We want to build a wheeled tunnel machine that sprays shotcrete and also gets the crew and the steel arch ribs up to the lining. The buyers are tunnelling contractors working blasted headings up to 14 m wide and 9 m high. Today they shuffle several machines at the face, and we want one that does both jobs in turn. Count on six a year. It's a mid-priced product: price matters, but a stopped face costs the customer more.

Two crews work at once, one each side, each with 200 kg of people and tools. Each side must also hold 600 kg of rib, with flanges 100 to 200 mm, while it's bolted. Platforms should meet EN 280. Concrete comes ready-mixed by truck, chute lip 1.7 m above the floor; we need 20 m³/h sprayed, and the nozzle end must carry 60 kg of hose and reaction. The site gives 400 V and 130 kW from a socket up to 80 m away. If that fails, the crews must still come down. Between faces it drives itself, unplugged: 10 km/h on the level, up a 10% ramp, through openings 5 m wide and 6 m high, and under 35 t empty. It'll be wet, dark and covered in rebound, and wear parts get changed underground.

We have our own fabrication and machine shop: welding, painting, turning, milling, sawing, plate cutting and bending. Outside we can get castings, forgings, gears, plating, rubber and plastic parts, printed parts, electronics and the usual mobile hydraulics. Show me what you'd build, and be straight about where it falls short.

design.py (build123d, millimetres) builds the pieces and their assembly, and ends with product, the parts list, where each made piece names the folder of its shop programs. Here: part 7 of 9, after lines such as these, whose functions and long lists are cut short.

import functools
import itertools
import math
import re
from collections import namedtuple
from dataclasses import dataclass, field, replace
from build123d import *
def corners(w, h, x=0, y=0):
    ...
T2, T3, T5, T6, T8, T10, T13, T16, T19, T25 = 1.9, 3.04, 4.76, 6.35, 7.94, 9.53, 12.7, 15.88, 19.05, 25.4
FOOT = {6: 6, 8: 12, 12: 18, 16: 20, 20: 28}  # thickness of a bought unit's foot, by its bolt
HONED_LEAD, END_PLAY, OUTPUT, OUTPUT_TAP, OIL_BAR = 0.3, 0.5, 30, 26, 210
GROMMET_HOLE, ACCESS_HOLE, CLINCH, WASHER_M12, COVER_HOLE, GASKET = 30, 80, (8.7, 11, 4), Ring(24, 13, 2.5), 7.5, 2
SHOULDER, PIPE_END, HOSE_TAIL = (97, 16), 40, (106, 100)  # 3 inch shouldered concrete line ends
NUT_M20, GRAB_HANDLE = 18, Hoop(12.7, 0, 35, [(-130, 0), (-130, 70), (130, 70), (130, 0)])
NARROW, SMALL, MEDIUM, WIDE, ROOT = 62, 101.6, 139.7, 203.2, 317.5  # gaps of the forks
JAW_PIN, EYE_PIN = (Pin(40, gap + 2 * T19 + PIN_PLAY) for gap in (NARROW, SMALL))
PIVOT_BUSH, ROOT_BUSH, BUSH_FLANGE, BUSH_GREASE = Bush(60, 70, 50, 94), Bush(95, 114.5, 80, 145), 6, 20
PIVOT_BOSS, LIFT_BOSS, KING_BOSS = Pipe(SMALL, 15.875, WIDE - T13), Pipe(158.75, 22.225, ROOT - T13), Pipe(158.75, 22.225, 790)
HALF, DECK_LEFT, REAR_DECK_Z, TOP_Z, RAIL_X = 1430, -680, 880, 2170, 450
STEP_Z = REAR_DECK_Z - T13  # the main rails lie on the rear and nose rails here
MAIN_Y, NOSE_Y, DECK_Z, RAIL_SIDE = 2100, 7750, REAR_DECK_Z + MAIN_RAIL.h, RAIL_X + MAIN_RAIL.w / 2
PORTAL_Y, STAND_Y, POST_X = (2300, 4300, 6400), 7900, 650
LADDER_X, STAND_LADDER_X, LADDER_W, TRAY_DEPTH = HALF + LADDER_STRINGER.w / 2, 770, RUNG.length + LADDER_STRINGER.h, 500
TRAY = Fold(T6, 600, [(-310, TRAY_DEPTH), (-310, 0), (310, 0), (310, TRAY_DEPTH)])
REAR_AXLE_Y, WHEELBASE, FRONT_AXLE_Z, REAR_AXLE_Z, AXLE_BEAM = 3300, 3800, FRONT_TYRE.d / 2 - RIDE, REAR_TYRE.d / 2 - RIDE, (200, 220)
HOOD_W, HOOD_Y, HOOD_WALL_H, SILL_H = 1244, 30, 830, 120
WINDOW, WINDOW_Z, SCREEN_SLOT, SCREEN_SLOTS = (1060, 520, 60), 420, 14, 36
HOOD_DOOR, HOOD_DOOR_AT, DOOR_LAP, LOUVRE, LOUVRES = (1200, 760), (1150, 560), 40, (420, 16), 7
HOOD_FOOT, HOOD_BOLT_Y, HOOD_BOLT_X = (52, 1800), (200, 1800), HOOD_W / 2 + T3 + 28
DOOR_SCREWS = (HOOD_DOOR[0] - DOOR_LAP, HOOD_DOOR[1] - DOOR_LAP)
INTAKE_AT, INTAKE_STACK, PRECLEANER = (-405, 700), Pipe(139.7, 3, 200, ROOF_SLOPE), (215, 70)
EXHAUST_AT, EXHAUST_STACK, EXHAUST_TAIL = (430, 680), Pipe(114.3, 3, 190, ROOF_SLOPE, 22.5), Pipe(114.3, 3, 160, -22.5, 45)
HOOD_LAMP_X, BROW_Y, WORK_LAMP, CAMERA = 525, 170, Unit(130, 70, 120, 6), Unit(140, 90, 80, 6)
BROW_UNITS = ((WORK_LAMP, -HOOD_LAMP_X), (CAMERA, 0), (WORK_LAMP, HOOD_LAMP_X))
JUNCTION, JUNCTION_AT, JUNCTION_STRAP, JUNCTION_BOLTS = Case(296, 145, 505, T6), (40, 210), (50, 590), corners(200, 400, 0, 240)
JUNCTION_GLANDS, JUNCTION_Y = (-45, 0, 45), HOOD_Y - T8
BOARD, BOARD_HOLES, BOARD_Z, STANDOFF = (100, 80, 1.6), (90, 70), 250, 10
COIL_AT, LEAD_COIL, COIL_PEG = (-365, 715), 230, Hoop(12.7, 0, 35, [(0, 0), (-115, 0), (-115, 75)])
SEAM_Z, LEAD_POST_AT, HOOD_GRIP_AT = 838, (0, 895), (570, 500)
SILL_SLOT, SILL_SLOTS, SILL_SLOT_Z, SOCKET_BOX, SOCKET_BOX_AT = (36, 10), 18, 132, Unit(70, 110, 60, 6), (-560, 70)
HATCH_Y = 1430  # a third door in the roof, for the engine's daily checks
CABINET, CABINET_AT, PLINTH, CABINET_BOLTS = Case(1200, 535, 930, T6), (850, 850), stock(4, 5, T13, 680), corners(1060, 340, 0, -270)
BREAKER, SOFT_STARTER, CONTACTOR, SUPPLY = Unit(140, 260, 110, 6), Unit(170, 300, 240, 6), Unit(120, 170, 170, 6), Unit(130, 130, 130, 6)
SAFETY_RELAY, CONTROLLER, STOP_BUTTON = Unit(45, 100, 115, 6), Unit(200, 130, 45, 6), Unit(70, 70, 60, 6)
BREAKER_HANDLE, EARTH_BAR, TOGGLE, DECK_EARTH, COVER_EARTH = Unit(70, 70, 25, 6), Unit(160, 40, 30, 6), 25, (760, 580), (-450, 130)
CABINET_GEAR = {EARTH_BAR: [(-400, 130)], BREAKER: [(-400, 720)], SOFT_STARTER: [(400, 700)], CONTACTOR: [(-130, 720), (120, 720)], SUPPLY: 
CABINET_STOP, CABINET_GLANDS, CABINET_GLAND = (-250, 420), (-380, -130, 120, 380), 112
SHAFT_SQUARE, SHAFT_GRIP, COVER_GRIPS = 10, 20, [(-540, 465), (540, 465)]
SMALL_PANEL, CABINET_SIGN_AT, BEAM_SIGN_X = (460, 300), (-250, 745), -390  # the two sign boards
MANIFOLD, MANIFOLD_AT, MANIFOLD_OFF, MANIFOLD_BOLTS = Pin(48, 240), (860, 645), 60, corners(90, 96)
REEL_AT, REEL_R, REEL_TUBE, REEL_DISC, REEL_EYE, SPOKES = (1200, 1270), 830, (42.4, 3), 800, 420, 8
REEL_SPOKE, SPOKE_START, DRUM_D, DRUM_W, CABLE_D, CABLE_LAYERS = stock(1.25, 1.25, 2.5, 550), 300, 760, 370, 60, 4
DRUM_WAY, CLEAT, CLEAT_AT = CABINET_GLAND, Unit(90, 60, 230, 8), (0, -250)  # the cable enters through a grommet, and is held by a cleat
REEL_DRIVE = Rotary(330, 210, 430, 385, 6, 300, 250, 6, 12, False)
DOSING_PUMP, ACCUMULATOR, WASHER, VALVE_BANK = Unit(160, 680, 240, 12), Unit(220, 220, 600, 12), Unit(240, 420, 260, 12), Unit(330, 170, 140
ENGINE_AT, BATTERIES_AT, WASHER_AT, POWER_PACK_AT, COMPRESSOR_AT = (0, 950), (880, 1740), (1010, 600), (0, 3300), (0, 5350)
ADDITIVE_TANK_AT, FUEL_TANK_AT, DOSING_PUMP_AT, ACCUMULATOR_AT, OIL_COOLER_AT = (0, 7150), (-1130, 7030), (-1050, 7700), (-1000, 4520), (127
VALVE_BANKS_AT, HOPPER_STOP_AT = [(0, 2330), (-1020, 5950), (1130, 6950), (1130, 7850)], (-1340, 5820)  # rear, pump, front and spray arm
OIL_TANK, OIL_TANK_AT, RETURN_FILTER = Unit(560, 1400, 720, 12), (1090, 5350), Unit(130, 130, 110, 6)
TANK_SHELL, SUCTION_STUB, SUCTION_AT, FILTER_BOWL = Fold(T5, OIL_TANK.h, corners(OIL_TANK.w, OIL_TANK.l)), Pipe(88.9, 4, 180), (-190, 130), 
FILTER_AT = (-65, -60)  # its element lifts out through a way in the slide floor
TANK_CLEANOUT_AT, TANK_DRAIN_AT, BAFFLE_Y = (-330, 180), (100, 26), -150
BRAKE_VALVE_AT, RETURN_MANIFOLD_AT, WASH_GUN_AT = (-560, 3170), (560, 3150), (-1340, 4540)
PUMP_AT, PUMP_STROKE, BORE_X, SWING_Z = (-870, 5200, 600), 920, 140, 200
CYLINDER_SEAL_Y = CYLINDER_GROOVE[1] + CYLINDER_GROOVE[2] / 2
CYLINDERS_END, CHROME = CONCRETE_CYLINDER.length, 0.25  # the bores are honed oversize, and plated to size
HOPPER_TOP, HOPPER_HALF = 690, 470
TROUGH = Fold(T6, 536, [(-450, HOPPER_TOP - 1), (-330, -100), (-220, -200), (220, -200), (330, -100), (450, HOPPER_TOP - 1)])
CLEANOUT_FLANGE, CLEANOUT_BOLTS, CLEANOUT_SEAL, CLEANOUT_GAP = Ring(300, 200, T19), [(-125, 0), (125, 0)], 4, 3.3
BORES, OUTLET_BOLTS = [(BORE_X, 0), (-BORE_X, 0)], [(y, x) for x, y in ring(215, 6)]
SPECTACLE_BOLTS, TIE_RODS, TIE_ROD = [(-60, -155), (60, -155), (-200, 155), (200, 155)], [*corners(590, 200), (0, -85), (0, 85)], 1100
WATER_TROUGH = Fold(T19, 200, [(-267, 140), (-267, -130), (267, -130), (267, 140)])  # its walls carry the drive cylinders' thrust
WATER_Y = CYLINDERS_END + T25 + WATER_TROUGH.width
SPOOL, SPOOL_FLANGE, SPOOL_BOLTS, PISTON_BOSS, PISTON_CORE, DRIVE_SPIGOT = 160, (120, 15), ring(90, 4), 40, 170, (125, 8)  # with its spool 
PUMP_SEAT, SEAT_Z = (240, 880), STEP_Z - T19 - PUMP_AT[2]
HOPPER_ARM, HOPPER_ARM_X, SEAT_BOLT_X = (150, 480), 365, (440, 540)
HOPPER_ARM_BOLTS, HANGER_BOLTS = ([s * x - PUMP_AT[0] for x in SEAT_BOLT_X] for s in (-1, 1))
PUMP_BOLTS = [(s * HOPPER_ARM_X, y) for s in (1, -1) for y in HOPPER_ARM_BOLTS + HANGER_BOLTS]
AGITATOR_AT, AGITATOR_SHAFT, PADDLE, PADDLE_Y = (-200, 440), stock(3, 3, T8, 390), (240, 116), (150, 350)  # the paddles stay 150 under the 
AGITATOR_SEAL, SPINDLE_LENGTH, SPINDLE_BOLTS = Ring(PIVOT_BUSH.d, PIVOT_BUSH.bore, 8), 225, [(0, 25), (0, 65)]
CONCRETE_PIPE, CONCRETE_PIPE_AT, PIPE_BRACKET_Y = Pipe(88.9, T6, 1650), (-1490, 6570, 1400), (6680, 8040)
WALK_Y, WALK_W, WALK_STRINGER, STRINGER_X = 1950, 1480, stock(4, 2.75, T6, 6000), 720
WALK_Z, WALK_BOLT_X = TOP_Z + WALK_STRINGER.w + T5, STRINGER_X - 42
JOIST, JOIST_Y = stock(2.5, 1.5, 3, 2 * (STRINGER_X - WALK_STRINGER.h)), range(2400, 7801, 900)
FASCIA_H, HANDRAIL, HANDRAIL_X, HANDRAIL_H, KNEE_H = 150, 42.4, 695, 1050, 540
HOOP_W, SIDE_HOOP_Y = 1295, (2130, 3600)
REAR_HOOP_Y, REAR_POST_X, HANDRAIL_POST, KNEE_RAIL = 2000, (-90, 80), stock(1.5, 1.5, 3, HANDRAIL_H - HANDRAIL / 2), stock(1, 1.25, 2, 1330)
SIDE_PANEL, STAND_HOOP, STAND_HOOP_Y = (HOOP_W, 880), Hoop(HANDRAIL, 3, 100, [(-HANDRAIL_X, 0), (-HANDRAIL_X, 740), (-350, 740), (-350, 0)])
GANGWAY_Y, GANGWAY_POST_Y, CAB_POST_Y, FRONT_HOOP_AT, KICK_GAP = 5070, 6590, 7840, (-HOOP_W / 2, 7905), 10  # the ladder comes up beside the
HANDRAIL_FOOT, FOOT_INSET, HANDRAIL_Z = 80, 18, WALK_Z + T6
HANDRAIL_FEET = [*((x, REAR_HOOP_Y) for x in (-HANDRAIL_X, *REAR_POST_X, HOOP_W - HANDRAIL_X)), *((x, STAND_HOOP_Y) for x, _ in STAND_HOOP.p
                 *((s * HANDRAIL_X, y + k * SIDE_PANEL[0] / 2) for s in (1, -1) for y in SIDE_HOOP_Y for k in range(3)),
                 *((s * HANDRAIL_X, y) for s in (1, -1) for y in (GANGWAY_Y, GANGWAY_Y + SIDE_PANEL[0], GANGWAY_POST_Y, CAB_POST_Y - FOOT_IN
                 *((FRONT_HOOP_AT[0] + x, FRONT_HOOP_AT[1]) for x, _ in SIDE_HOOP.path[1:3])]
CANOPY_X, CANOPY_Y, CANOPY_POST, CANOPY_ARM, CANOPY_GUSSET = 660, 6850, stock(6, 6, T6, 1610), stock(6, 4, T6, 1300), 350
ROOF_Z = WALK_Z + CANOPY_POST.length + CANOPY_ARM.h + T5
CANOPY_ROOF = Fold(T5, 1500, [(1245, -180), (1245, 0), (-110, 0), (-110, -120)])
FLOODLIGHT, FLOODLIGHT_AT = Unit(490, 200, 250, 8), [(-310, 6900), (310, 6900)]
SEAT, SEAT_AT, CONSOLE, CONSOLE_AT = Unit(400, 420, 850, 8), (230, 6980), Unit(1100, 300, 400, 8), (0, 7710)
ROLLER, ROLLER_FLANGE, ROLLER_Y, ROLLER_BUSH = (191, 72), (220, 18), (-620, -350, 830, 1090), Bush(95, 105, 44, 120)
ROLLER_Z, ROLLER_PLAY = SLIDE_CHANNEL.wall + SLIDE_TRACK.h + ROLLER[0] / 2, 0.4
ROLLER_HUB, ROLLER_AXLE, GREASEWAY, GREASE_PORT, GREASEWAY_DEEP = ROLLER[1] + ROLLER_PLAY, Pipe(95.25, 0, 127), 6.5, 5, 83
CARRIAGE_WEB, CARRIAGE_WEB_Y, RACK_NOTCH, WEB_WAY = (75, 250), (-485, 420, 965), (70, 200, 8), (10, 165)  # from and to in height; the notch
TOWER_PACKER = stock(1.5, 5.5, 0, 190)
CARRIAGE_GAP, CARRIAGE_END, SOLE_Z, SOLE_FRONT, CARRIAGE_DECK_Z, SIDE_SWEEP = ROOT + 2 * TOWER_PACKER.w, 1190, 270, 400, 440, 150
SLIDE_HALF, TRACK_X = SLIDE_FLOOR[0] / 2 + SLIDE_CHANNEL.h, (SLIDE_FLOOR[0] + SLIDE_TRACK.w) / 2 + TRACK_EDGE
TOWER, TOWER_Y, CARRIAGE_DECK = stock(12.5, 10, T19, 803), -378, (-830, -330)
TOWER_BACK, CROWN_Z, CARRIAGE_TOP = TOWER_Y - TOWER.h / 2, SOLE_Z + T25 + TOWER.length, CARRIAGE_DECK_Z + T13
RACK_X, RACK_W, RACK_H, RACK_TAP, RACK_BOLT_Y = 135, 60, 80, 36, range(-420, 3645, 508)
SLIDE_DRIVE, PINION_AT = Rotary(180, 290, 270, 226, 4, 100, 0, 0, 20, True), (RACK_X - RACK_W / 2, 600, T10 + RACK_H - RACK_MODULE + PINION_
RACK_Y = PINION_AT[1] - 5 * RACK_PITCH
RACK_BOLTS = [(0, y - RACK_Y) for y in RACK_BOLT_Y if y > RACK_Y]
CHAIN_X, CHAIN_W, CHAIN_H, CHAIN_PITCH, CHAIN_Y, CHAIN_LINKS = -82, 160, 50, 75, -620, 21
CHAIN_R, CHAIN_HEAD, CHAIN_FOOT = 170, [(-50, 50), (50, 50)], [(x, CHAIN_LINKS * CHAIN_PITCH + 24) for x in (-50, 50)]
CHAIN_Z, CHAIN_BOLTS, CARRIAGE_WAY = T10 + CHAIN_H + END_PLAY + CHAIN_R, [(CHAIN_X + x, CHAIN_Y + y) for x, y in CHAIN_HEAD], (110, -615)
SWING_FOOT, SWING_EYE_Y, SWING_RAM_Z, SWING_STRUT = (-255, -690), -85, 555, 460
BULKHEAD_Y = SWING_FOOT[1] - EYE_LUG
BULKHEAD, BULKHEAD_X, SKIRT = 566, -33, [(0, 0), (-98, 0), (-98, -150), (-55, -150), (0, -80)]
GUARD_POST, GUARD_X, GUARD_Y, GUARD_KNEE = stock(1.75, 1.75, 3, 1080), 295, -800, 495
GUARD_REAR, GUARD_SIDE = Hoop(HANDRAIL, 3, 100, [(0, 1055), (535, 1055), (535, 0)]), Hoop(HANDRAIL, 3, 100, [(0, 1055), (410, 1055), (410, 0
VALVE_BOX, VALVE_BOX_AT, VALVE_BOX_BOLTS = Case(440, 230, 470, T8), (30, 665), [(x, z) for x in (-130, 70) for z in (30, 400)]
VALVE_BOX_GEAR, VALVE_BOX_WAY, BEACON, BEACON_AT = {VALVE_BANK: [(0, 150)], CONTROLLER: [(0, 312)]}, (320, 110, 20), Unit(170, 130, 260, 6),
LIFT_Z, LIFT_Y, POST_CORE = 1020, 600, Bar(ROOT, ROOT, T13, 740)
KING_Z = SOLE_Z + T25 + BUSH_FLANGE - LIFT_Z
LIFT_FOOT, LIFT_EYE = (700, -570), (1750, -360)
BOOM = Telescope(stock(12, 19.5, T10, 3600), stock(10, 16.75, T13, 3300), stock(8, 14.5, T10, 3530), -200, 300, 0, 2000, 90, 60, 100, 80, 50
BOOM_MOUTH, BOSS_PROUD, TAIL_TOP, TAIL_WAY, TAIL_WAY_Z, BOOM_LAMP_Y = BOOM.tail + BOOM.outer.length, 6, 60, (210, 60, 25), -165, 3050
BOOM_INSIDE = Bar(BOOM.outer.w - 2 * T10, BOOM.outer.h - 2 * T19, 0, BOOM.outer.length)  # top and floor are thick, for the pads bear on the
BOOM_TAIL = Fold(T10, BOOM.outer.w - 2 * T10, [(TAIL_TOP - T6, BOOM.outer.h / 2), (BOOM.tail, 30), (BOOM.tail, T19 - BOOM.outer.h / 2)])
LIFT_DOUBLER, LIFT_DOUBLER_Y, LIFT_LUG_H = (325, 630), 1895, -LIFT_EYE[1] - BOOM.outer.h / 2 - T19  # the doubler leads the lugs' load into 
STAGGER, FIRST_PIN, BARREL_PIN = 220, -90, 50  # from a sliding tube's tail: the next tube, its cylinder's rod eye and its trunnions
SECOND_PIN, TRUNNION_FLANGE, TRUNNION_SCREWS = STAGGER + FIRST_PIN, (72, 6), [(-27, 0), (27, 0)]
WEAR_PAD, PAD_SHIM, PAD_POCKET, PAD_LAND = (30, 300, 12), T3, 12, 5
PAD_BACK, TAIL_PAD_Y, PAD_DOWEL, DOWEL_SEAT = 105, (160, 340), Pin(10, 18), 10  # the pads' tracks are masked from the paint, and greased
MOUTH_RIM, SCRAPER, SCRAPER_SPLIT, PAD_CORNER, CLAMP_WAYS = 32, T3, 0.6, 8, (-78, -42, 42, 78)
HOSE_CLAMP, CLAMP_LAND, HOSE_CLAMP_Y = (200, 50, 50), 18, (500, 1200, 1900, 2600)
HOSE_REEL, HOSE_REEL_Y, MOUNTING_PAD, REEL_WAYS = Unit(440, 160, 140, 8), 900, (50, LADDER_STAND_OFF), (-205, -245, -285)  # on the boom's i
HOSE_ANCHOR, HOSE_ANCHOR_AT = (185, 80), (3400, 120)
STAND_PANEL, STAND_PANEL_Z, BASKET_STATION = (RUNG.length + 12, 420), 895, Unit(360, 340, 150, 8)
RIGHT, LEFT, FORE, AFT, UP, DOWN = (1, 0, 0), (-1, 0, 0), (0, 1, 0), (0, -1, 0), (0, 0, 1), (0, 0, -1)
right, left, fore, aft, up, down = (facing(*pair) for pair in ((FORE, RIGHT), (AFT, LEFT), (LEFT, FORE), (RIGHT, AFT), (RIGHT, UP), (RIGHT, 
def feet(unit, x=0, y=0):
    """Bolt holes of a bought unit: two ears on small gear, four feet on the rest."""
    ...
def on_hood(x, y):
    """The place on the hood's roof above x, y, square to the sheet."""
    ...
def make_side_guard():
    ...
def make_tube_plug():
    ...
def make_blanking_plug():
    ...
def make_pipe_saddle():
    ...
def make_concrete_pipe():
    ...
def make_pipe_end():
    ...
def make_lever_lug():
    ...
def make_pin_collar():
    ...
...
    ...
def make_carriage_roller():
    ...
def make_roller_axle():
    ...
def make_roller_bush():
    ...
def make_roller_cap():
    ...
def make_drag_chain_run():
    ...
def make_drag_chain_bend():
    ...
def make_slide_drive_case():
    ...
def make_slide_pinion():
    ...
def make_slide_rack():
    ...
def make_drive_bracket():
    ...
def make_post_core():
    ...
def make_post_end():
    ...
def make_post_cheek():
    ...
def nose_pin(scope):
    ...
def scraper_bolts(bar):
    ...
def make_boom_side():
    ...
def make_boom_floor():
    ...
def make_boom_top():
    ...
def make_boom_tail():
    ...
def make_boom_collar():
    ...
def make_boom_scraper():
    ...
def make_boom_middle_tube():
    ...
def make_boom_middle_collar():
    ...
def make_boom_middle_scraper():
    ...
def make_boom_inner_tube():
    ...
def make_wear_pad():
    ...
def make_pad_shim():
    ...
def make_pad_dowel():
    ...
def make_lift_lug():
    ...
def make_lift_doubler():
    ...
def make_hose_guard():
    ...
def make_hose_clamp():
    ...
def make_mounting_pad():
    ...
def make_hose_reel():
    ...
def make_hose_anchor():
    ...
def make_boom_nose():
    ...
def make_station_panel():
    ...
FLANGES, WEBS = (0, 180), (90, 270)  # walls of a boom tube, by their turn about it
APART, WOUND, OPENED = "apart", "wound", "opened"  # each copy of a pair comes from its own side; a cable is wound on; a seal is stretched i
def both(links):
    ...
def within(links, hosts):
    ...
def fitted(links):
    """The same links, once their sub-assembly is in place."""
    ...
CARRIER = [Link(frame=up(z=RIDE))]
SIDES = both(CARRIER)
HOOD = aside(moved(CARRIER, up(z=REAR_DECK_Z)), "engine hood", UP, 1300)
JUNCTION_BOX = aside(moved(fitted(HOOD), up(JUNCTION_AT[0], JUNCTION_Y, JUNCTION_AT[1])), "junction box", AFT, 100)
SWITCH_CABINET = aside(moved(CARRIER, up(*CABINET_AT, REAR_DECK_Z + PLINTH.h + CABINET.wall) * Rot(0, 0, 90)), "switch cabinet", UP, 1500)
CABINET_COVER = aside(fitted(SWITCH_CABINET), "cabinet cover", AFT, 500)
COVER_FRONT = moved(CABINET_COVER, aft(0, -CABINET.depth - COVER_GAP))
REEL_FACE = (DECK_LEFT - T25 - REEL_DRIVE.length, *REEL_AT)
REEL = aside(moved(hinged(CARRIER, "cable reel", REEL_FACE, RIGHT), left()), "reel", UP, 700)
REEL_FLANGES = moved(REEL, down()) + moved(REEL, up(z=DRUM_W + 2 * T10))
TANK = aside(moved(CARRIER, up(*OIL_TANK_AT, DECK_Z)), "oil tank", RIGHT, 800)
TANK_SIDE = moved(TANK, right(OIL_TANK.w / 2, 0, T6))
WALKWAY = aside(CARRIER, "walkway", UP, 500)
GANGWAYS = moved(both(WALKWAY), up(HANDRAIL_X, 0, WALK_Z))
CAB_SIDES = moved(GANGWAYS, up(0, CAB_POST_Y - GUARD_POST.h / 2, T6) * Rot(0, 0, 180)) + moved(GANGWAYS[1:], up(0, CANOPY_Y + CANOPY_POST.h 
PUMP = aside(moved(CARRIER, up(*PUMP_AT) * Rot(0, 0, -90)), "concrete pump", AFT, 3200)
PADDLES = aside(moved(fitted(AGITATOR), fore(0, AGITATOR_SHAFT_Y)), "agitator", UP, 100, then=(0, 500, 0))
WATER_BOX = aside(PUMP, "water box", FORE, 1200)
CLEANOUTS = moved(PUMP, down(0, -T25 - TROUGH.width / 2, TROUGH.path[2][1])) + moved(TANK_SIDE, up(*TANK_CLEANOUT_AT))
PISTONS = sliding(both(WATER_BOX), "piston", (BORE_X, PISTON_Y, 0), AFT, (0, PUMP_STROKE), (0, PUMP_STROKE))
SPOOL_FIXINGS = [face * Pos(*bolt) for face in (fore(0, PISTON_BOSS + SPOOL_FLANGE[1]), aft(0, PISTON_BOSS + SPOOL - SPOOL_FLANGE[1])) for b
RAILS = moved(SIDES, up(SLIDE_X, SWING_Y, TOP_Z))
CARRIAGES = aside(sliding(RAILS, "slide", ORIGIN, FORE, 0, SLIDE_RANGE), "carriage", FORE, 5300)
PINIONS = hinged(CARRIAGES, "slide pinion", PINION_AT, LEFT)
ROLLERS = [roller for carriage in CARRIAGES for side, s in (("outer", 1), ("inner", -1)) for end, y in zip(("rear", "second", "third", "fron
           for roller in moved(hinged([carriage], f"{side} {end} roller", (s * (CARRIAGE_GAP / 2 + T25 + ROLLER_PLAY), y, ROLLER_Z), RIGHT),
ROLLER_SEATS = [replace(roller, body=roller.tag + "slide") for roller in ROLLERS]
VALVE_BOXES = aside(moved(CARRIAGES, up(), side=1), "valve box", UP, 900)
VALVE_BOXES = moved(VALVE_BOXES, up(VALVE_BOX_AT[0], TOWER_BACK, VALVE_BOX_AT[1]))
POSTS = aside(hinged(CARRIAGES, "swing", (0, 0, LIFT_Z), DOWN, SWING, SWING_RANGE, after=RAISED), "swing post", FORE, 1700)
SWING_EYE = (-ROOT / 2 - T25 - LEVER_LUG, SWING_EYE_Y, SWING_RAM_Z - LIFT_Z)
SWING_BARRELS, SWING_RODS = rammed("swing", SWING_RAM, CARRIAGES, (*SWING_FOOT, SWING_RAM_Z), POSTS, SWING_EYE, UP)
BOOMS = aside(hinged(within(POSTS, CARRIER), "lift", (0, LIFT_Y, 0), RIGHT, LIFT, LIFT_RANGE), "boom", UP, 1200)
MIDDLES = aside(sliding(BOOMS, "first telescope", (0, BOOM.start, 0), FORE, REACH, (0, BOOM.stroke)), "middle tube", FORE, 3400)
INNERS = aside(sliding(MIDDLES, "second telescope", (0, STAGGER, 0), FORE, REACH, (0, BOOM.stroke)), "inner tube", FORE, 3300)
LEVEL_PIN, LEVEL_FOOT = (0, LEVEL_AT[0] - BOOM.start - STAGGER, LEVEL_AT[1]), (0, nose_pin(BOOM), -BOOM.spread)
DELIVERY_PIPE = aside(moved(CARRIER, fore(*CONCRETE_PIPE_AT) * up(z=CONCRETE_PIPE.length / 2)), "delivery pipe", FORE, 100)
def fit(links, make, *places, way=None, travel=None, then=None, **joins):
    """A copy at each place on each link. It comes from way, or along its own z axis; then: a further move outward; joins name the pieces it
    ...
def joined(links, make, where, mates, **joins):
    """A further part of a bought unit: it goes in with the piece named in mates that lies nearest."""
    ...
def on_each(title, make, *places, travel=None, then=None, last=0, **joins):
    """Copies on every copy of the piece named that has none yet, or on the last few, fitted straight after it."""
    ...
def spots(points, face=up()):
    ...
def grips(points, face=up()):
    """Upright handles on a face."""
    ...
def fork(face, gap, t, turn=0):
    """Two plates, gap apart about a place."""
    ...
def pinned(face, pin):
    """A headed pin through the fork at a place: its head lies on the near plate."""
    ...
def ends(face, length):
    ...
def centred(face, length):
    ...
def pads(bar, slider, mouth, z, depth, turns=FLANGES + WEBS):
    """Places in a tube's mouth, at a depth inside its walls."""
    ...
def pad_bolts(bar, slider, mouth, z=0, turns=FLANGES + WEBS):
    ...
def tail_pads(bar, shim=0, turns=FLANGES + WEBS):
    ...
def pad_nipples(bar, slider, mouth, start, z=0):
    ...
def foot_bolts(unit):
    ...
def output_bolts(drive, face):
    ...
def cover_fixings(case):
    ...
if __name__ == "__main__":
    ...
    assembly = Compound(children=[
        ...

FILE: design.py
        *fit(PADDLES, make_handrail_foot, up(z=AGITATOR_SHAFT.length), weld="Agitator shaft"),  # Handrail foot
        *fit(fitted(PADDLES), make_bolt_m12x30, *[bolt for _, z in SPINDLE_BOLTS for bolt in ends(aft(z=z), AGITATOR_SHAFT.h)], travel=45, then=(-150, 0, 0)),  # Bolt M12x30
        *fit(PUMP, make_hopper_grate, up(0, -T25 - TROUGH.width / 2, HOPPER_TOP + T16)),  # Hopper grate
        *fit(PUMP, make_cylinder_seal, *spots(BORES, fore(0, CYLINDER_SEAL_Y)), way=OPENED),  # Cylinder seal
        *fit(PUMP, make_concrete_cylinder, *spots(BORES, fore())),  # Concrete cylinder
        *fit(PUMP, make_tie_rod, *spots(TIE_RODS, fore(0, TIE_ROD - T25))),  # Tie rod
        *fit(WATER_BOX, make_water_box_front, fore(0, CYLINDERS_END)),  # Water box front
        *fit(WATER_BOX, make_cylinder_collar, *spots(BORES, aft(0, CYLINDERS_END)), weld="Water box front"),  # Cylinder collar
        *fit(WATER_BOX, make_water_box_trough, fore(0, CYLINDERS_END + T25), weld="Water box front"),  # Water box trough
        *fit(WATER_BOX, make_water_box_back, fore(0, WATER_Y), weld="Water box trough"),  # Water box back
        *fit(both(WATER_BOX), make_hopper_arm, up(HOPPER_ARM_X, min(HANGER_BOLTS) - min(HOPPER_ARM_BOLTS), SEAT_Z - T25), weld="Water box front, Water box back"),  # Hopper arm
        *fit(WATER_BOX, make_nut_m20, down(0, WATER_Y - WATER_TROUGH.width / 2, WATER_TROUGH.path[1][1]), weld="Water box trough"),  # Nut M20
        *fit(WATER_BOX, make_cylinder_seal, *spots(BORES, aft(0, CYLINDERS_END - CYLINDER_SEAL_Y)), way=OPENED),  # Cylinder seal
        *fit(both(WATER_BOX), make_pump_cylinder_barrel, fore(BORE_X, WATER_Y + T25), travel=1200),  # Pump cylinder barrel
        *joined(PISTONS, make_pump_cylinder_rod, fore(0, PISTON_BOSS + SPOOL), "Pump cylinder barrel"),  # Pump cylinder rod
        *fit(PISTONS, make_piston_spool, aft(0, PISTON_BOSS + SPOOL)),  # Piston spool
        *fit(PISTONS, make_concrete_piston, aft()),  # Concrete piston
        *joined(PISTONS, make_piston_cup, aft(), "Concrete piston"),  # Piston cup
        *fit(PISTONS, make_bolt_m12x30, *[bolt for bolt in SPOOL_FIXINGS if bolt.position.X > 0], then=(150, 0, 400)),  # Bolt M12x30
        *fit(PISTONS, make_bolt_m12x30, *[bolt for bolt in SPOOL_FIXINGS if bolt.position.X < 0], then=(-150, 0, 400)),  # Bolt M12x30
        *fit(PUMP, make_nut_m20, *spots(TIE_RODS, fore(0, CYLINDERS_END + T25)), travel=30),  # Nut M20
        *fit(fitted(PUMP), make_bolt_m12x40, *[down(x, y, SEAT_Z - T25) for x, y in PUMP_BOLTS]),  # Bolt M12x40
        *fit(DELIVERY_PIPE, make_concrete_pipe, centred(up(), CONCRETE_PIPE.length)),  # Concrete pipe
        *fit(DELIVERY_PIPE, make_pipe_end, *ends(up(), CONCRETE_PIPE.length + 2 * PIPE_END), weld="Concrete pipe"),  # Pipe end
        *fit(CARRIER, make_pipe_saddle, *[aft(CONCRETE_PIPE_AT[0], y, CONCRETE_PIPE_AT[2]) for y in PIPE_BRACKET_Y], way=UP, clamp="Concrete pipe"),  # Pipe saddle
        # Units on the decks
        *fit(CARRIER, make_valve_bank, *spots(VALVE_BANKS_AT, up(z=DECK_Z))),  # Valve bank
        *fit(CARRIER, make_diesel_engine, up(*ENGINE_AT, REAR_DECK_Z)),  # Diesel engine
        *fit(CARRIER, make_pressure_washer_pump, up(*WASHER_AT, STEP_Z - TRAY_DEPTH + T6), way=FORE, travel=TRAY.width),  # Pressure washer pump
        *fit(CARRIER, make_power_pack, up(*POWER_PACK_AT, DECK_Z)),  # Power pack
        *fit(CARRIER, make_brake_valve, up(*BRAKE_VALVE_AT, DECK_Z)),  # Brake valve
        *fit(CARRIER, make_return_manifold, up(*RETURN_MANIFOLD_AT, DECK_Z)),  # Return manifold
        *fit(TANK, make_oil_tank_floor),  # Oil tank floor
        *fit(TANK, make_oil_tank_shell, up(z=T6), weld="Oil tank floor"),  # Oil tank shell
        *fit(TANK, make_oil_tank_back, right(-OIL_TANK.w / 2 - T5, 0, T6), way=LEFT, weld="Oil tank floor, Oil tank shell"),  # Oil tank back
        *fit(TANK, make_station_panel, aft((STAND_PANEL[0] - OIL_TANK.w) / 2, BAFFLE_Y, T6 + STAND_PANEL[1] / 2), way=UP, travel=OIL_TANK.h, weld="Oil tank floor, Oil tank back"),  # Station panel
        *fit(CLEANOUTS[1:], make_cleanout_flange, weld="Oil tank shell"),  # Cleanout flange
        *fit(TANK_SIDE, make_nut_m20, up(*TANK_DRAIN_AT), weld="Oil tank shell"),  # Nut M20
        *fit(TANK_SIDE, make_drain_plug, up(*TANK_DRAIN_AT, NUT_M20)),  # Drain plug
        *fit(TANK, make_oil_tank_lid, up(z=T6 + OIL_TANK.h), weld="Oil tank back, Oil tank shell"),  # Oil tank lid
        *fit(TANK, make_suction_cock, aft(SUCTION_AT[0], T5 - OIL_TANK.l / 2, SUCTION_AT[1] + T6), weld="Oil tank shell"),  # Suction cock
        *fit(TANK, make_return_filter, up(*FILTER_AT, OIL_TANK.h + 2 * T6)),  # Return filter
        *fit(fitted(TANK), make_bolt_m12x20, *spots(feet(OIL_TANK), up(z=T6)), travel=OIL_TANK.h + 40),  # Bolt M12x20
        *fit(fitted(CLEANOUTS), make_cleanout_seal, up(z=CLEANOUT_FLANGE.t), glue="Cleanout flange"),  # Cleanout seal
        *fit(fitted(CLEANOUTS), make_cleanout_door, up(z=CLEANOUT_FLANGE.t + CLEANOUT_GAP)),  # Cleanout door
        *fit(fitted(CLEANOUTS), make_washer_m12, *spots(CLEANOUT_BOLTS, up(z=CLEANOUT_FLANGE.t + CLEANOUT_GAP + T10))),  # Washer M12
        *on_each("Washer M12", make_bolt_m12x30, up(z=WASHER_M12.t)),  # Bolt M12x30
        *fit(CARRIER, make_screw_compressor, up(*COMPRESSOR_AT, DECK_Z)),  # Screw compressor
        *fit(CARRIER, make_accelerator_tank, up(*ADDITIVE_TANK_AT, DECK_Z)),  # Accelerator tank
        *fit(CARRIER, make_fuel_tank, up(*FUEL_TANK_AT, DECK_Z)),  # Fuel tank
        *fit(CARRIER, make_dosing_pump, up(*DOSING_PUMP_AT, DECK_Z)),  # Dosing pump
        *fit(CARRIER, make_accumulator, up(*ACCUMULATOR_AT, DECK_Z), way=LEFT, travel=700),  # Accumulator
        *fit(CARRIER, make_emergency_stop_button, up(*HOPPER_STOP_AT, DECK_Z)),  # Emergency stop button
        *fit(CARRIER, make_wash_gun, up(*WASH_GUN_AT, DECK_Z), way=LEFT),  # Wash gun
        # Engine hood and junction box
        *fit(HOOD, make_hood_back, fore(0, HOOD_Y)),  # Hood back
        *fit(HOOD, make_radiator_screen, fore(0, HOOD_Y + T3, WINDOW_Z), weld="Hood back"),  # Radiator screen
        *fit(HOOD, make_hood_sill, aft(0, HOOD_Y), weld="Hood back"),  # Hood sill
        *fit(HOOD, make_box_strap, *[aft(JUNCTION_AT[0] + x, HOOD_Y) for x, _ in JUNCTION_BOLTS[:2]], weld="Hood back"),  # Box strap
        *fit(HOOD, make_coil_peg, right(COIL_AT[0], HOOD_Y + T3, COIL_AT[1]), way=AFT, weld="Hood back"),  # Coil peg
        *fit(HOOD, make_hood_side, *fork(right(), HOOD_W, T3), way=APART, weld="Hood back"),  # Hood side
        *fit(HOOD, make_hood_roof, right(-HOOD_W / 2), way=UP, weld="Hood back, Hood side"),  # Hood roof
        *fit(both(HOOD), make_hood_foot, up(HOOD_W / 2 + T3), way=RIGHT, weld="Hood side"),  # Hood foot
        *fit(HOOD, make_box_strap, *[aft(WINDOW_Z + s * JUNCTION_STRAP[1] / 2, HOOD_Y, SEAM_Z) * Rot(0, 0, 90) for s in (1, -1)], weld="Hood back, Hood roof"),  # Box strap
        *fit(HOOD, make_mounting_pad, *spots([LEAD_POST_AT], aft(0, HOOD_Y - T8)), weld="Box strap"),  # Mounting pad
        *fit(HOOD, make_grab_handle, *grips([HOOD_GRIP_AT], aft(0, HOOD_Y)), way=AFT, weld="Hood back"),  # Grab handle
        *fit(HOOD, make_intake_stack, Pos(on_hood(*INTAKE_AT).position), weld="Hood roof"),  # Intake stack
        *fit(HOOD, make_exhaust_stack, Pos(on_hood(*EXHAUST_AT).position), weld="Hood roof"),  # Exhaust stack
        *fit(HOOD, make_exhaust_tail, Pos(on_hood(*EXHAUST_AT).position) * Pos(0, 0, EXHAUST_STACK.length) * Rot(2 * EXHAUST_STACK.end, 0, 0), weld="Exhaust stack"),  # Exhaust tail
        *fit(HOOD, make_precleaner, Pos(on_hood(*INTAKE_AT).position) * Pos(0, 0, INTAKE_STACK.length), clamp="Intake stack"),  # Precleaner
        *fit(both(HOOD), make_clinch_nut, *[left(HOOD_W / 2, y, z) for y, z in corners(*DOOR_SCREWS, *HOOD_DOOR_AT)], press="Hood side"),  # Clinch nut
        *fit(HOOD, make_clinch_nut, *[on_hood(x, BROW_Y) * down(*foot, -T3) for unit, x in BROW_UNITS for foot in feet(unit)], press="Hood roof"),  # Clinch nut
        *fit(HOOD, make_hood_door, *ends(right(0, *HOOD_DOOR_AT), HOOD_W + 2 * T3)),  # Hood door
        *fit(HOOD, make_clinch_nut, *spots(corners(*DOOR_SCREWS), on_hood(0, HATCH_Y) * down(z=-T3)), press="Hood roof"),  # Clinch nut
        *fit(HOOD, make_hood_door, on_hood(0, HATCH_Y)),  # Hood door
        *fit(HOOD, make_service_socket, *spots([SOCKET_BOX_AT], aft(0, HOOD_Y - T8))),  # Service socket
        *fit(HOOD, make_work_lamp, on_hood(HOOD_LAMP_X, BROW_Y), on_hood(-HOOD_LAMP_X, BROW_Y)),  # Work lamp
        *on_each("Work lamp", make_screw_m6x16, *foot_bolts(WORK_LAMP)),  # Screw M6x16
        *fit(HOOD, make_rear_camera, on_hood(0, BROW_Y)),  # Rear camera
        *fit(both(fitted(HOOD)), make_bolt_m12x20, *[up(HOOD_BOLT_X, y, T6) for y in HOOD_BOLT_Y]),  # Bolt M12x20
        *fit(JUNCTION_BOX, make_junction_box_body),  # Junction box body
        *fit(JUNCTION_BOX, make_junction_box_floor, up(z=-JUNCTION.wall), way=DOWN, weld="Junction box body"),  # Junction box floor
        *fit(JUNCTION_BOX, make_junction_box_roof, up(z=JUNCTION.h), weld="Junction box body"),  # Junction box roof
        *fit(JUNCTION_BOX, make_junction_box_rim, aft(0, T3 - JUNCTION.depth), weld="Junction box body, Junction box floor, Junction box roof"),  # Junction box rim
        *fit(JUNCTION_BOX, make_junction_box_seal, aft(0, -JUNCTION.depth), glue="Junction box rim"),  # Junction box seal
        *fit(JUNCTION_BOX, make_grommet, *[down(x, -JUNCTION.depth / 2, -JUNCTION.wall) for x in JUNCTION_GLANDS], press="Junction box floor"),  # Grommet
        *fit(JUNCTION_BOX, make_board_spacer, *spots(corners(*BOARD_HOLES), aft(0, -JUNCTION.wall, BOARD_Z))),  # Board spacer
        *fit(JUNCTION_BOX, make_relay_board, aft(0, -JUNCTION.wall - STANDOFF, BOARD_Z)),  # Relay board
        *fit(fitted(JUNCTION_BOX), make_screw_m6x16, *spots(JUNCTION_BOLTS, aft(0, -JUNCTION.wall))),  # Screw M6x16
        *fit(fitted(JUNCTION_BOX), make_junction_box_cover, up(z=1), way=AFT),  # Junction box cover
        *fit(fitted(JUNCTION_BOX), make_screw_m6x12, *cover_fixings(JUNCTION)),  # Screw M6x12
        *fit(CARRIER, make_water_manifold, aft(MANIFOLD_AT[0], 0, MANIFOLD_AT[1])),  # Water manifold
        *fit(CARRIER, make_battery_pair, up(*BATTERIES_AT, REAR_DECK_Z), way=RIGHT, travel=800),  # Battery pair
        *fit(CARRIER, make_oil_cooler, up(*OIL_COOLER_AT, REAR_DECK_Z), way=RIGHT, travel=400),  # Oil cooler
        # Switch cabinet
        *fit(SWITCH_CABINET, make_cabinet_floor, up(z=-CABINET.wall)),  # Cabinet floor
        *fit(SWITCH_CABINET, make_cabinet_body, weld="Cabinet floor"),  # Cabinet body
        *fit(SWITCH_CABINET, make_cabinet_roof, aft(0, 30, CABINET.h), way=UP, weld="Cabinet body"),  # Cabinet roof
        *fit(SWITCH_CABINET, make_cabinet_rim, aft(0, T3 - CABINET.depth), weld="Cabinet body, Cabinet floor, Cabinet roof"),  # Cabinet rim
        *fit(SWITCH_CABINET, make_small_panel, left(-CABINET.w / 2, *CABINET_SIGN_AT), weld="Cabinet body"),  # Small panel
        *fit(SWITCH_CABINET, make_cabinet_seal, aft(0, -CABINET.depth), glue="Cabinet rim"),  # Cabinet seal
        *fit(SWITCH_CABINET, make_cable_entry, *[up(x, -CABINET.depth / 2) for x in CABINET_GLANDS], press="Cabinet floor"),  # Cable entry
        *fit(SWITCH_CABINET, make_earth_bar, *spots(CABINET_GEAR[EARTH_BAR], aft(0, -CABINET.wall))),  # Earth bar
        *fit(SWITCH_CABINET, make_main_breaker, *spots(CABINET_GEAR[BREAKER], aft(0, -CABINET.wall))),  # Main breaker
        *fit(SWITCH_CABINET, make_contactor, *spots(CABINET_GEAR[CONTACTOR], aft(0, -CABINET.wall))),  # Contactor
        *fit(SWITCH_CABINET, make_soft_starter, *spots(CABINET_GEAR[SOFT_STARTER], aft(0, -CABINET.wall))),  # Soft starter
        *fit(SWITCH_CABINET, make_power_supply, *spots(CABINET_GEAR[SUPPLY], aft(0, -CABINET.wall))),  # Power supply
        *fit(SWITCH_CABINET, make_safety_relay, *spots(CABINET_GEAR[SAFETY_RELAY], aft(0, -CABINET.wall))),  # Safety relay
        *fit(SWITCH_CABINET, make_controller, *spots(CABINET_GEAR[CONTROLLER], aft(0, -CABINET.wall))),  # Controller
        *fit(fitted(SWITCH_CABINET), make_bolt_m12x20, *spots(CABINET_BOLTS), travel=60, then=(0, -CABINET.depth, 0)),  # Bolt M12x20
        *fit(CABINET_COVER, make_cabinet_cover, up(z=1)),  # Cabinet cover
        *fit(COVER_FRONT, make_earth_stud, down(*COVER_EARTH, -T3), weld="Cabinet cover"),  # Earth stud
        *fit(COVER_FRONT, make_grab_handle, *grips(COVER_GRIPS), way=UP, weld="Cabinet cover"),  # Grab handle
        *fit(COVER_FRONT, make_clinch_nut, *[down(x, y, -T3) for x, y in COVER_NUTS], press="Cabinet cover"),  # Clinch nut
        *fit(COVER_FRONT, make_emergency_stop_button, up(*CABINET_STOP)),  # Emergency stop button
        *fit(COVER_FRONT, make_breaker_handle, *spots(CABINET_GEAR[BREAKER])),  # Breaker handle
        *fit(fitted(SWITCH_CABINET), make_screw_m6x12, *cover_fixings(CABINET)),  # Screw M6x12
        # Cable reel
        *fit(CARRIER, make_reel_drive_case, left(*REEL_FACE)),  # Reel drive case
        *joined(REEL, make_reel_drive_output, up(), "Reel drive case"),  # Reel drive output
        *fit(REEL, make_reel_hub_disc),  # Reel hub disc
        *fit(REEL, make_reel_drum, up(z=T10), weld="Reel hub disc"),  # Reel drum
        *fit(REEL, make_reel_outer_disc, up(z=T10 + DRUM_W), weld="Reel drum"),  # Reel outer disc
        *fit(REEL_FLANGES, make_reel_spoke, *[Rot(0, 0, 360 * k / SPOKES) * right(SPOKE_START, 0, REEL_SPOKE.h / 2) for k in range(SPOKES)], weld="Reel hub disc, Reel outer disc"),  # Reel spoke
        *fit(REEL_FLANGES, make_reel_rim, *[up(z=REEL_SPOKE.h + REEL_TUBE[0] / 2) * Rot(0, 0, a) for a in (0, 180)], weld="Reel spoke"),  # Reel rim
        *fit(REEL, make_cable_entry, fore(0, T5 + 5 - DRUM_D / 2, T10 + DRUM_W / 2), press="Reel drum"),  # Cable entry
        *fit(REEL, make_cable_cleat, up(*CLEAT_AT, T10), way=FORE, travel=-CLEAT_AT[1], then=(0, 0, DRUM_W + 100)),  # Cable cleat
        *fit(REEL, make_trailing_cable, up(z=T10 + 5), way=WOUND),  # Trailing cable
        *fit(fitted(REEL), make_bolt_m12x30, *output_bolts(REEL_DRIVE, up(z=T10))),  # Bolt M12x30
        # Carriages with their swing posts and valve boxes
        *fit(RAILS, make_drag_chain_run, up(CHAIN_X, CHAIN_Y, T10)),  # Drag chain run

        *joined(CARRIAGES, make_drag_chain_bend, up(CHAIN_X, CHAIN_Y, CHAIN_Z), "Drag chain run"),  # Drag chain bend
        *fit(RAILS, make_bolt_m8x20, *spots(CHAIN_FOOT, up(CHAIN_X, CHAIN_Y, T10 + FOOT[8]))),  # Bolt M8x20
        *fit(CARRIAGES, make_carriage_sole, up(z=SOLE_Z)),  # Carriage sole
        *fit(CARRIAGES, make_pin_collar, down(z=SOLE_Z), weld="Carriage sole"),  # Pin collar
        *fit(CARRIAGES, make_tower, up(0, TOWER_Y, SOLE_Z + T25), weld="Carriage sole"),  # Tower
        *fit(CARRIAGES, make_tower_crown, up(z=CROWN_Z), weld="Tower"),  # Tower crown
        *fit(CARRIAGES, make_pin_collar, up(z=CROWN_Z + T25), weld="Tower crown"),  # Pin collar
        *fit(CARRIAGES, make_tower_packer, *[centred(fore(s * (TOWER.w + TOWER_PACKER.w) / 2, TOWER_Y, SOLE_Z + T25 + TOWER_PACKER.h / 2), TOWER_PACKER.length) for s in (1, -1)], weld="Tower, Carriage sole"),  # Tower packer
        *fit(CARRIAGES, make_carriage_side, *fork(right(), CARRIAGE_GAP, T25), way=APART, weld="Carriage sole, Tower packer"),  # Carriage side
        *fit(CARRIAGES, make_carriage_web, *[centred(aft(0, y), T25) for y in CARRIAGE_WEB_Y], way=DOWN, travel=250, weld="Carriage side"),  # Carriage web
        *fit(ROLLER_SEATS, make_pin_collar, down(z=-ROLLER_PLAY - T25), weld="Carriage side"),  # Pin collar
        *fit(ROLLER_SEATS, make_roller_axle, up(z=ROLLER_HUB - ROLLER_AXLE.length), weld="Pin collar"),  # Roller axle
        *fit(CARRIAGES, make_carriage_web, aft(0, CARRIAGE_END + T25), way=UP, weld="Carriage side"),  # Carriage web
        *fit(CARRIAGES, make_drive_bracket, right(PINION_AT[0] - OUTPUT), way=UP, weld="Carriage web"),  # Drive bracket
        *fit(CARRIAGES, make_carriage_deck, up(z=CARRIAGE_DECK_Z), way=AFT, weld="Carriage side"),  # Carriage deck
        *fit(both(CARRIAGES), make_carriage_skirt, aft(SLIDE_HALF, GUARD_Y, CARRIAGE_DECK_Z), weld="Carriage deck"),  # Carriage skirt
        *fit(CARRIAGES, make_swing_strut, *fork(right(0, BULKHEAD_Y, SWING_RAM_Z), TOWER.w, T25), way=APART, weld="Tower"),  # Swing strut
        *fit(CARRIAGES, make_swing_anchor, *fork(up(*SWING_FOOT, SWING_RAM_Z), SMALL, T19), way=AFT, weld="Swing strut"),  # Swing anchor
        *fit(CARRIAGES, make_bulkhead, aft(BULKHEAD_X, BULKHEAD_Y, CARRIAGE_TOP + WIDE / 2), weld="Carriage deck, Swing anchor"),  # Bulkhead
        *fit(CARRIAGES, make_guard_post, up(GUARD_X, GUARD_Y, CARRIAGE_TOP), weld="Carriage deck"),  # Guard post
        *fit(CARRIAGES, make_rear_guard_hoop, fore(GUARD_X - GUARD_POST.w / 2, GUARD_Y, CARRIAGE_TOP), way=AFT, weld="Carriage deck, Guard post"),  # Rear guard hoop
        *fit(CARRIAGES, make_side_guard_hoop, right(GUARD_X, GUARD_Y + GUARD_POST.h / 2, CARRIAGE_TOP), weld="Carriage deck, Guard post"),  # Side guard hoop
        *fit(CARRIAGES, make_guard_bar, fore(GUARD_X, GUARD_Y + GUARD_POST.h / 2, CARRIAGE_TOP + GUARD_KNEE), way=RIGHT, weld="Guard post"),  # Guard bar
        *fit(CARRIAGES, make_slide_drive_case, right(*PINION_AT), way=UP),  # Slide drive case
        *joined(PINIONS, make_slide_pinion, right(), "Slide drive case"),  # Slide pinion
        *fit(POSTS, make_post_core, up(z=KING_Z + BOSS_PROUD + T19)),  # Post core
        *fit(POSTS, make_post_end, *ends(up(z=KING_Z + BOSS_PROUD + T19 + POST_CORE.length / 2), POST_CORE.length), weld="Post core"),  # Post end
        *fit(POSTS, make_king_boss, up(z=KING_Z), weld="Post end"),  # King boss
        *fit(POSTS, make_post_cheek, *fork(right(), ROOT, T25), way=APART, weld="Post core"),  # Post cheek
        *fit(POSTS, make_pin_collar, *ends(right(0, LIFT_Y), ROOT + 2 * T25), *ends(right(0, *LIFT_FOOT), ROOT + 2 * T25), weld="Post cheek"),  # Pin collar
        *fit(POSTS, make_lever_lug, *fork(up(*SWING_EYE), SMALL, T19, 90), way=LEFT, weld="Post cheek"),  # Lever lug
        *fit(POSTS, make_root_bush, *ends(up(z=KING_Z + KING_BOSS.length / 2), KING_BOSS.length), press="King boss"),  # Root bush
        *fit(CARRIAGES, make_king_pin, up(z=CROWN_Z - TOWER.length / 2)),  # King pin
        *fit(SWING_BARRELS, make_swing_cylinder_barrel, way=UP),  # Swing cylinder barrel
        *joined(SWING_RODS, make_swing_cylinder_rod, up(), "Swing cylinder barrel"),  # Swing cylinder rod
        *fit(CARRIAGES, make_eye_pin, pinned(up(*SWING_FOOT, SWING_RAM_Z), EYE_PIN)),  # Eye pin
        *fit(fitted(POSTS), make_eye_pin, pinned(up(*SWING_EYE), EYE_PIN)),  # Eye pin
        *fit(ROLLERS, make_carriage_roller),  # Carriage roller
        *fit(ROLLERS, make_roller_bush, up(z=ROLLER[1] - BUSH_FLANGE), press="Carriage roller"),  # Roller bush
        *fit(ROLLER_SEATS, make_roller_cap, up(z=ROLLER_HUB)),  # Roller cap
        *fit(ROLLER_SEATS, make_grease_nipple, down(z=ROLLER_HUB - ROLLER_AXLE.length)),  # Grease nipple
        *fit(VALVE_BOXES, make_valve_box_floor, up(z=-VALVE_BOX.wall)),  # Valve box floor
        *fit(VALVE_BOXES, make_valve_box_body, weld="Valve box floor"),  # Valve box body
        *fit(VALVE_BOXES, make_valve_box_roof, up(z=VALVE_BOX.h), weld="Valve box body"),  # Valve box roof
        *fit(VALVE_BOXES, make_beacon, up(*BEACON_AT, VALVE_BOX.h + VALVE_BOX.wall)),  # Beacon
        *fit(fitted(VALVE_BOXES), make_bolt_m12x20, *spots(VALVE_BOX_BOLTS, aft(0, -VALVE_BOX.wall))),  # Bolt M12x20
        *fit(fitted(VALVE_BOXES), make_valve_bank, *spots(VALVE_BOX_GEAR[VALVE_BANK], aft(0, -VALVE_BOX.wall))),  # Valve bank
        *fit(fitted(VALVE_BOXES), make_controller, *spots(VALVE_BOX_GEAR[CONTROLLER], aft(0, -VALVE_BOX.wall))),  # Controller
        *fit(fitted(VALVE_BOXES), make_valve_box_cover, up(z=1), travel=900),  # Valve box cover
        *fit(fitted(VALVE_BOXES), make_screw_m6x12, *cover_fixings(VALVE_BOX)),  # Screw M6x12
        *fit(within(RAILS, CARRIAGES), make_slide_rack, up(RACK_X, RACK_Y, T10), way=DOWN),  # Slide rack
        *fit(RAILS, make_bolt_m16x40, *[down(RACK_X, RACK_Y + y) for _, y in RACK_BOLTS], travel=60),  # Bolt M16x40
        *fit(CARRIER, make_side_guard, right(HALF, REAR_AXLE_Y, DECK_Z)),  # Side guard
        *fit(fitted(CARRIAGES), make_bolt_m8x25, *spots(CHAIN_BOLTS, up(z=CARRIAGE_TOP))),  # Bolt M8x25
        # Walkway and driver's stand
        *fit(both(WALKWAY), make_walkway_stringer, fore(STRINGER_X, WALK_Y, TOP_Z + WALK_STRINGER.w / 2) * Rot(0, 0, -90), way=UP),  # Walkway stringer
        *fit(WALKWAY, make_stand_floor, up(0, WALK_Y, WALK_Z - T5), weld="Walkway stringer"),  # Stand floor
        *fit(WALKWAY, make_stand_floor, up(0, WALK_Y + WALK_STRINGER.length / 2, WALK_Z - T5), weld="Walkway stringer"),  # Stand floor
        *fit(WALKWAY, make_walkway_joist, *[centred(right(0, y, WALK_Z - T5 - JOIST.h / 2), JOIST.length) for y in JOIST_Y], way=DOWN, travel=120, weld="Stand floor"),  # Walkway joist
        *fit(WALKWAY, make_walkway_fascia, aft(0, WALK_Y, WALK_Z), weld="Walkway stringer"),  # Walkway fascia
        *fit(WALKWAY, make_handrail_foot, *spots(HANDRAIL_FEET, up(z=WALK_Z)), weld="Stand floor"),  # Handrail foot
        *fit(WALKWAY, make_side_handrail, aft(-HANDRAIL_X, REAR_HOOP_Y, HANDRAIL_Z), weld="Handrail foot"),  # Side handrail
        *fit(WALKWAY, make_handrail_post, *[up(x, REAR_HOOP_Y - (HANDRAIL - HANDRAIL_POST.h) / 2, HANDRAIL_Z) for x in REAR_POST_X], way=AFT, weld="Handrail foot, Side handrail"),  # Handrail post
        *fit(WALKWAY, make_knee_rail, right(-HANDRAIL_X - 18, REAR_HOOP_Y - (HANDRAIL + KNEE_RAIL.w) / 2, WALK_Z + KNEE_H), way=AFT, weld="Handrail post, Side handrail"),  # Knee rail
        *fit(both(WALKWAY), make_side_handrail, *[right(HANDRAIL_X, y, HANDRAIL_Z) for y in SIDE_HOOP_Y], weld="Handrail foot"),  # Side handrail
        *fit(both(WALKWAY), make_handrail_post, *[up(HANDRAIL_X, y + SIDE_PANEL[0] / 2, HANDRAIL_Z) for y in SIDE_HOOP_Y], way=RIGHT, weld="Handrail foot, Side handrail"),  # Handrail post
        *fit(both(WALKWAY), make_handrail_panel, *[right(HANDRAIL_X + HANDRAIL / 2, y, WALK_Z) for y in SIDE_HOOP_Y], weld="Side handrail"),  # Handrail panel
        *fit(WALKWAY, make_stand_handrail, aft(0, STAND_HOOP_Y, HANDRAIL_Z), way=UP, weld="Handrail foot"),  # Stand handrail
        *fit(GANGWAYS, make_side_handrail, right(0, GANGWAY_Y, T6), weld="Handrail foot"),  # Side handrail
        *fit(GANGWAYS, make_handrail_post, up((HANDRAIL_POST.w - HANDRAIL) / 2, GANGWAY_POST_Y, T6), weld="Handrail foot"),  # Handrail post
        *fit(GANGWAYS, make_walkway_fascia, *[right(HANDRAIL / 2, GANGWAY_Y + SIDE_PANEL[0] / 2, z + FASCIA_H) for z in (KICK_GAP, KNEE_H - FASCIA_H / 2)], weld="Side handrail"),  # Walkway fascia
        *fit(GANGWAYS, make_small_panel, left(-HANDRAIL / 2, CANOPY_Y - (CANOPY_POST.h + SMALL_PANEL[0]) / 2 - KICK_GAP, KICK_GAP + SMALL_PANEL[1] / 2), weld="Side handrail, Handrail post"),  # Small panel
        *fit(WALKWAY, make_side_handrail, aft(*FRONT_HOOP_AT, HANDRAIL_Z), way=FORE, weld="Handrail foot"),  # Side handrail
        *fit(WALKWAY, make_knee_rail, centred(right(0, FRONT_HOOP_AT[1] + (HANDRAIL + KNEE_RAIL.w) / 2, WALK_Z + KNEE_H), KNEE_RAIL.length), way=FORE, weld="Side handrail"),  # Knee rail
        *fit(WALKWAY, make_walkway_fascia, fore(0, FRONT_HOOP_AT[1] + HANDRAIL / 2, WALK_Z + KICK_GAP + FASCIA_H), weld="Side handrail"),  # Walkway fascia
        *fit(both(WALKWAY), make_canopy_post, up(CANOPY_X, CANOPY_Y, WALK_Z), weld="Stand floor"),  # Canopy post
        *fit(both(WALKWAY), make_canopy_arm, fore(CANOPY_X, CANOPY_Y - CANOPY_POST.h / 2, ROOF_Z - T5 - CANOPY_ARM.h / 2), way=UP, weld="Canopy post"),  # Canopy arm
        *fit(both(WALKWAY), make_canopy_gusset, right(CANOPY_X - T10 / 2, CANOPY_Y + CANOPY_POST.h / 2, WALK_Z + CANOPY_POST.length), weld="Canopy post, Canopy arm"),  # Canopy gusset
        *fit(WALKWAY, make_canopy_roof, centred(right(0, CANOPY_Y, ROOF_Z), CANOPY_ROOF.width), way=UP, weld="Canopy arm"),  # Canopy roof
        *fit(CAB_SIDES, make_handrail_foot, up(0, GUARD_SIDE.path[-1][0] - FOOT_INSET, -T6), weld="Stand floor"),  # Handrail foot
        *fit(GANGWAYS, make_guard_post, up(0, CAB_POST_Y, T6), way=RIGHT, weld="Handrail foot"),  # Guard post
        *fit(CAB_SIDES, make_side_guard_hoop, right(), weld="Handrail foot, Guard post, Canopy post"),  # Side guard hoop
        *fit(CAB_SIDES, make_guard_bar, fore(z=KNEE_H), way=RIGHT, weld="Side guard hoop, Guard post, Canopy post"),  # Guard bar
        *fit(CAB_SIDES, make_small_panel, right(HANDRAIL / 2, SMALL_PANEL[0] / 2, SMALL_PANEL[1] / 2), way=UP, travel=1150, weld="Handrail foot, Side guard hoop"),  # Small panel
        *fit(GANGWAYS, make_tube_plug, up((HANDRAIL_POST.w - HANDRAIL) / 2, GANGWAY_POST_Y, T6 + HANDRAIL_POST.length), press="Handrail post"),  # Tube plug
        *fit(WALKWAY, make_blanking_plug, up(CONSOLE_AT[0], CONSOLE_AT[1] - WALK_STRINGER.length / 2, WALK_Z), press="Stand floor"),  # Blanking plug
        *fit(WALKWAY, make_floodlight, *spots(FLOODLIGHT_AT, up(z=ROOF_Z))),  # Floodlight
        *fit(WALKWAY, make_control_console, up(*CONSOLE_AT, WALK_Z), way=AFT, travel=1250, then=(0, 0, 1200)),  # Control console
        *fit(WALKWAY, make_driver_seat, up(*SEAT_AT, WALK_Z), way=AFT, travel=600, then=(0, 0, 1200)),  # Driver seat
        *fit(WALKWAY, make_nut_m8, *[down(x, y, ROOF_Z - T5) for at in FLOODLIGHT_AT for x, y in feet(FLOODLIGHT, *at)]),  # Nut M8
        *fit(WALKWAY, make_nut_m8, *[down(x, y, WALK_Z - T5) for x, y in feet(SEAT, *SEAT_AT) + feet(CONSOLE, *CONSOLE_AT)]),  # Nut M8
        *fit(SIDES, make_washer_m12, *[up(WALK_BOLT_X, y, TOP_Z + WALK_STRINGER.wall) for y in (*PORTAL_Y, STAND_Y)]),  # Washer M12
        *on_each("Washer M12", make_bolt_m12x30, up(z=WASHER_M12.t)),  # Bolt M12x30
        # Side booms
        *fit(BOOMS, make_boom_floor, up(z=-BOOM.outer.h / 2)),  # Boom floor
        *fit(BOOMS, make_boom_side, *fork(right(), BOOM.outer.w - 2 * T10, T10), way=APART, weld="Boom floor"),  # Boom side
        *fit(BOOMS, make_boom_top, up(z=BOOM.outer.h / 2 - T19), weld="Boom side"),  # Boom top
        *fit(BOOMS, make_lift_boss, centred(right(), LIFT_BOSS.length) * Rot(0, 0, math.degrees(math.atan2(-BOOM.tail, TAIL_WAY_Z))), weld="Boom side"),  # Lift boss
        *fit(BOOMS, make_boom_tail, centred(right(), BOOM_TAIL.width), way=AFT, weld="Boom side, Boom floor"),  # Boom tail
        *fit(BOOMS, make_boom_collar, fore(0, BOOM_MOUTH - T19), weld="Boom side, Boom top, Boom floor"),  # Boom collar
        *fit(BOOMS, make_lift_doubler, down(0, LIFT_DOUBLER_Y, -BOOM.outer.h / 2), weld="Boom floor, Boom side"),  # Lift doubler
        *fit(BOOMS, make_lift_lug, *fork(right(0, *LIFT_EYE), MEDIUM, T25), way=DOWN, weld="Lift doubler"),  # Lift lug
        *fit(BOOMS, make_mounting_pad, *[left(-BOOM.outer.w / 2, y) for y, _ in feet(HOSE_REEL, HOSE_REEL_Y)[:2]], weld="Boom side"),  # Mounting pad
        *fit(BOOMS, make_hose_guard, aft(0, BOOM_MOUTH - PAD_BACK, -BOOM.outer.h / 2), way=DOWN, weld="Boom floor"),  # Hose guard
        *fit(BOOMS, make_root_bush, *ends(right(), LIFT_BOSS.length), press="Lift boss"),  # Root bush
        *fit(BOOMS, make_hose_clamp, *[up(0, y, BOOM.outer.h / 2) for y in HOSE_CLAMP_Y]),  # Hose clamp
        *fit(BOOMS, make_hose_reel, left(-BOOM.outer.w / 2 - T13, HOSE_REEL_Y)),  # Hose reel
        *fit(BOOMS, make_work_lamp, up(0, BOOM_LAMP_Y, BOOM.outer.h / 2) * Rot(0, 0, 180)),  # Work lamp
        *fit(MIDDLES, make_boom_middle_tube, fore()),  # Boom middle tube
        *fit(MIDDLES, make_boom_middle_collar, fore(0, BOOM.middle.length - T19), weld="Boom middle tube"),  # Boom middle collar
        *fit(INNERS, make_boom_inner_tube, fore()),  # Boom inner tube
        *fit(INNERS, make_boom_nose, *fork(right(*LEVEL_PIN), WIDE, T25), way=APART, weld="Boom inner tube"),  # Boom nose
        *fit(INNERS, make_hose_anchor, aft(0, *HOSE_ANCHOR_AT), way=LEFT, weld="Boom nose"),  # Hose anchor
        *fit(INNERS, make_pad_shim, *tail_pads(BOOM.inner, 0, FLANGES)),  # Pad shim
        *fit(INNERS, make_wear_pad, *tail_pads(BOOM.inner, PAD_SHIM, FLANGES), *tail_pads(BOOM.inner, 0, WEBS)),  # Wear pad
        *on_each("Wear pad", make_pad_dowel, up(z=-DOWEL_SEAT), travel=25, last=8 * len(INNERS), press="Wear pad"),  # Pad dowel
        *fit(within(MIDDLES, INNERS), make_wear_pad, *pads(BOOM.middle, BOOM.inner, BOOM.middle.length, 0, PAD_SHIM + WEAR_PAD[2], FLANGES)),  # Wear pad
        *fit(within(MIDDLES, INNERS), make_wear_pad, *pads(BOOM.middle, BOOM.inner, BOOM.middle.length, 0, WEAR_PAD[2], WEBS)),  # Wear pad
        *fit(within(MIDDLES, INNERS), make_pad_shim, *pads(BOOM.middle, BOOM.inner, BOOM.middle.length, 0, PAD_SHIM, FLANGES)),  # Pad shim
        *fit(INNERS, make_boom_second_cylinder_barrel, up(z=BOOM.spread), way=AFT, travel=BOOM.inner.length),  # Boom second cylinder barrel
        *joined(MIDDLES, make_boom_second_cylinder_rod, up(0, SECOND_PIN, BOOM.spread), "Boom second cylinder barrel"),  # Boom second cylinder rod
        *fit(INNERS, make_boom_trunnion_pin, *ends(right(0, BARREL_PIN, BOOM.spread), BOOM.inner.w)),  # Boom trunnion pin
        *fit(MIDDLES, make_boom_first_cylinder_barrel, up(z=-BOOM.spread), way=AFT),  # Boom first cylinder barrel
        *joined(BOOMS, make_boom_first_cylinder_rod, up(0, BOOM.start + FIRST_PIN, BOOM.z - BOOM.spread), "Boom first cylinder barrel"),  # Boom first cylinder rod
        *fit(MIDDLES, make_boom_trunnion_pin, *ends(right(0, BARREL_PIN, -BOOM.spread), BOOM.middle.w)),  # Boom trunnion pin
        *fit(MIDDLES, make_boom_middle_pin, right(0, SECOND_PIN, BOOM.spread)),  # Boom middle pin
        *fit(MIDDLES, make_grease_nipple, *pad_nipples(BOOM.middle, BOOM.inner, BOOM.middle.length, STAGGER)),  # Grease nipple
        *fit(MIDDLES, make_bolt_m8x25, *pad_bolts(BOOM.middle, BOOM.inner, BOOM.middle.length, 0, FLANGES)),  # Bolt M8x25
        *fit(MIDDLES, make_bolt_m8x20, *pad_bolts(BOOM.middle, BOOM.inner, BOOM.middle.length, 0, WEBS)),  # Bolt M8x20
        *fit(both(MIDDLES), make_boom_middle_scraper, aft(0, BOOM.middle.length + SCRAPER), way=RIGHT),  # Boom middle scraper
        *fit(MIDDLES, make_bolt_m8x20, *spots(scraper_bolts(BOOM.middle), fore(0, BOOM.middle.length + SCRAPER))),  # Bolt M8x20
        *fit(fitted(INNERS), make_anchor_pin, right(0, nose_pin(BOOM), BOOM.spread)),  # Anchor pin
        *fit(fitted(INNERS), make_grommet, *[fore(x, *HOSE_ANCHOR_AT) for x in REEL_WAYS], press="Hose anchor"),  # Grommet
        *fit(MIDDLES, make_pad_shim, *tail_pads(BOOM.middle)),  # Pad shim
        *fit(MIDDLES, make_wear_pad, *tail_pads(BOOM.middle, PAD_SHIM)),  # Wear pad
        *on_each("Wear pad", make_pad_dowel, up(z=-DOWEL_SEAT), travel=25, last=8 * len(MIDDLES), press="Wear pad"),  # Pad dowel
        *fit(within(BOOMS, MIDDLES), make_wear_pad, *pads(BOOM_INSIDE, BOOM.middle, BOOM_MOUTH, 0, PAD_SHIM + WEAR_PAD[2])),  # Wear pad
        *fit(within(BOOMS, MIDDLES), make_pad_shim, *pads(BOOM_INSIDE, BOOM.middle, BOOM_MOUTH, 0, PAD_SHIM)),  # Pad shim
        *fit(BOOMS, make_boom_anchor_pin, right(0, BOOM.start + FIRST_PIN, BOOM.z - BOOM.spread)),  # Boom anchor pin
        *fit(BOOMS, make_bolt_m8x30, *pad_bolts(BOOM.outer, BOOM.middle, BOOM_MOUTH, BOOM.z, FLANGES)),  # Bolt M8x30
        *fit(BOOMS, make_bolt_m8x20, *pad_bolts(BOOM.outer, BOOM.middle, BOOM_MOUTH, BOOM.z, WEBS)),  # Bolt M8x20
        *fit(both(BOOMS), make_boom_scraper, aft(0, BOOM_MOUTH + SCRAPER, BOOM.z), way=RIGHT),  # Boom scraper
        *fit(BOOMS, make_bolt_m8x20, *spots(scraper_bolts(BOOM.outer), fore(0, BOOM_MOUTH + SCRAPER, BOOM.z))),  # Bolt M8x20
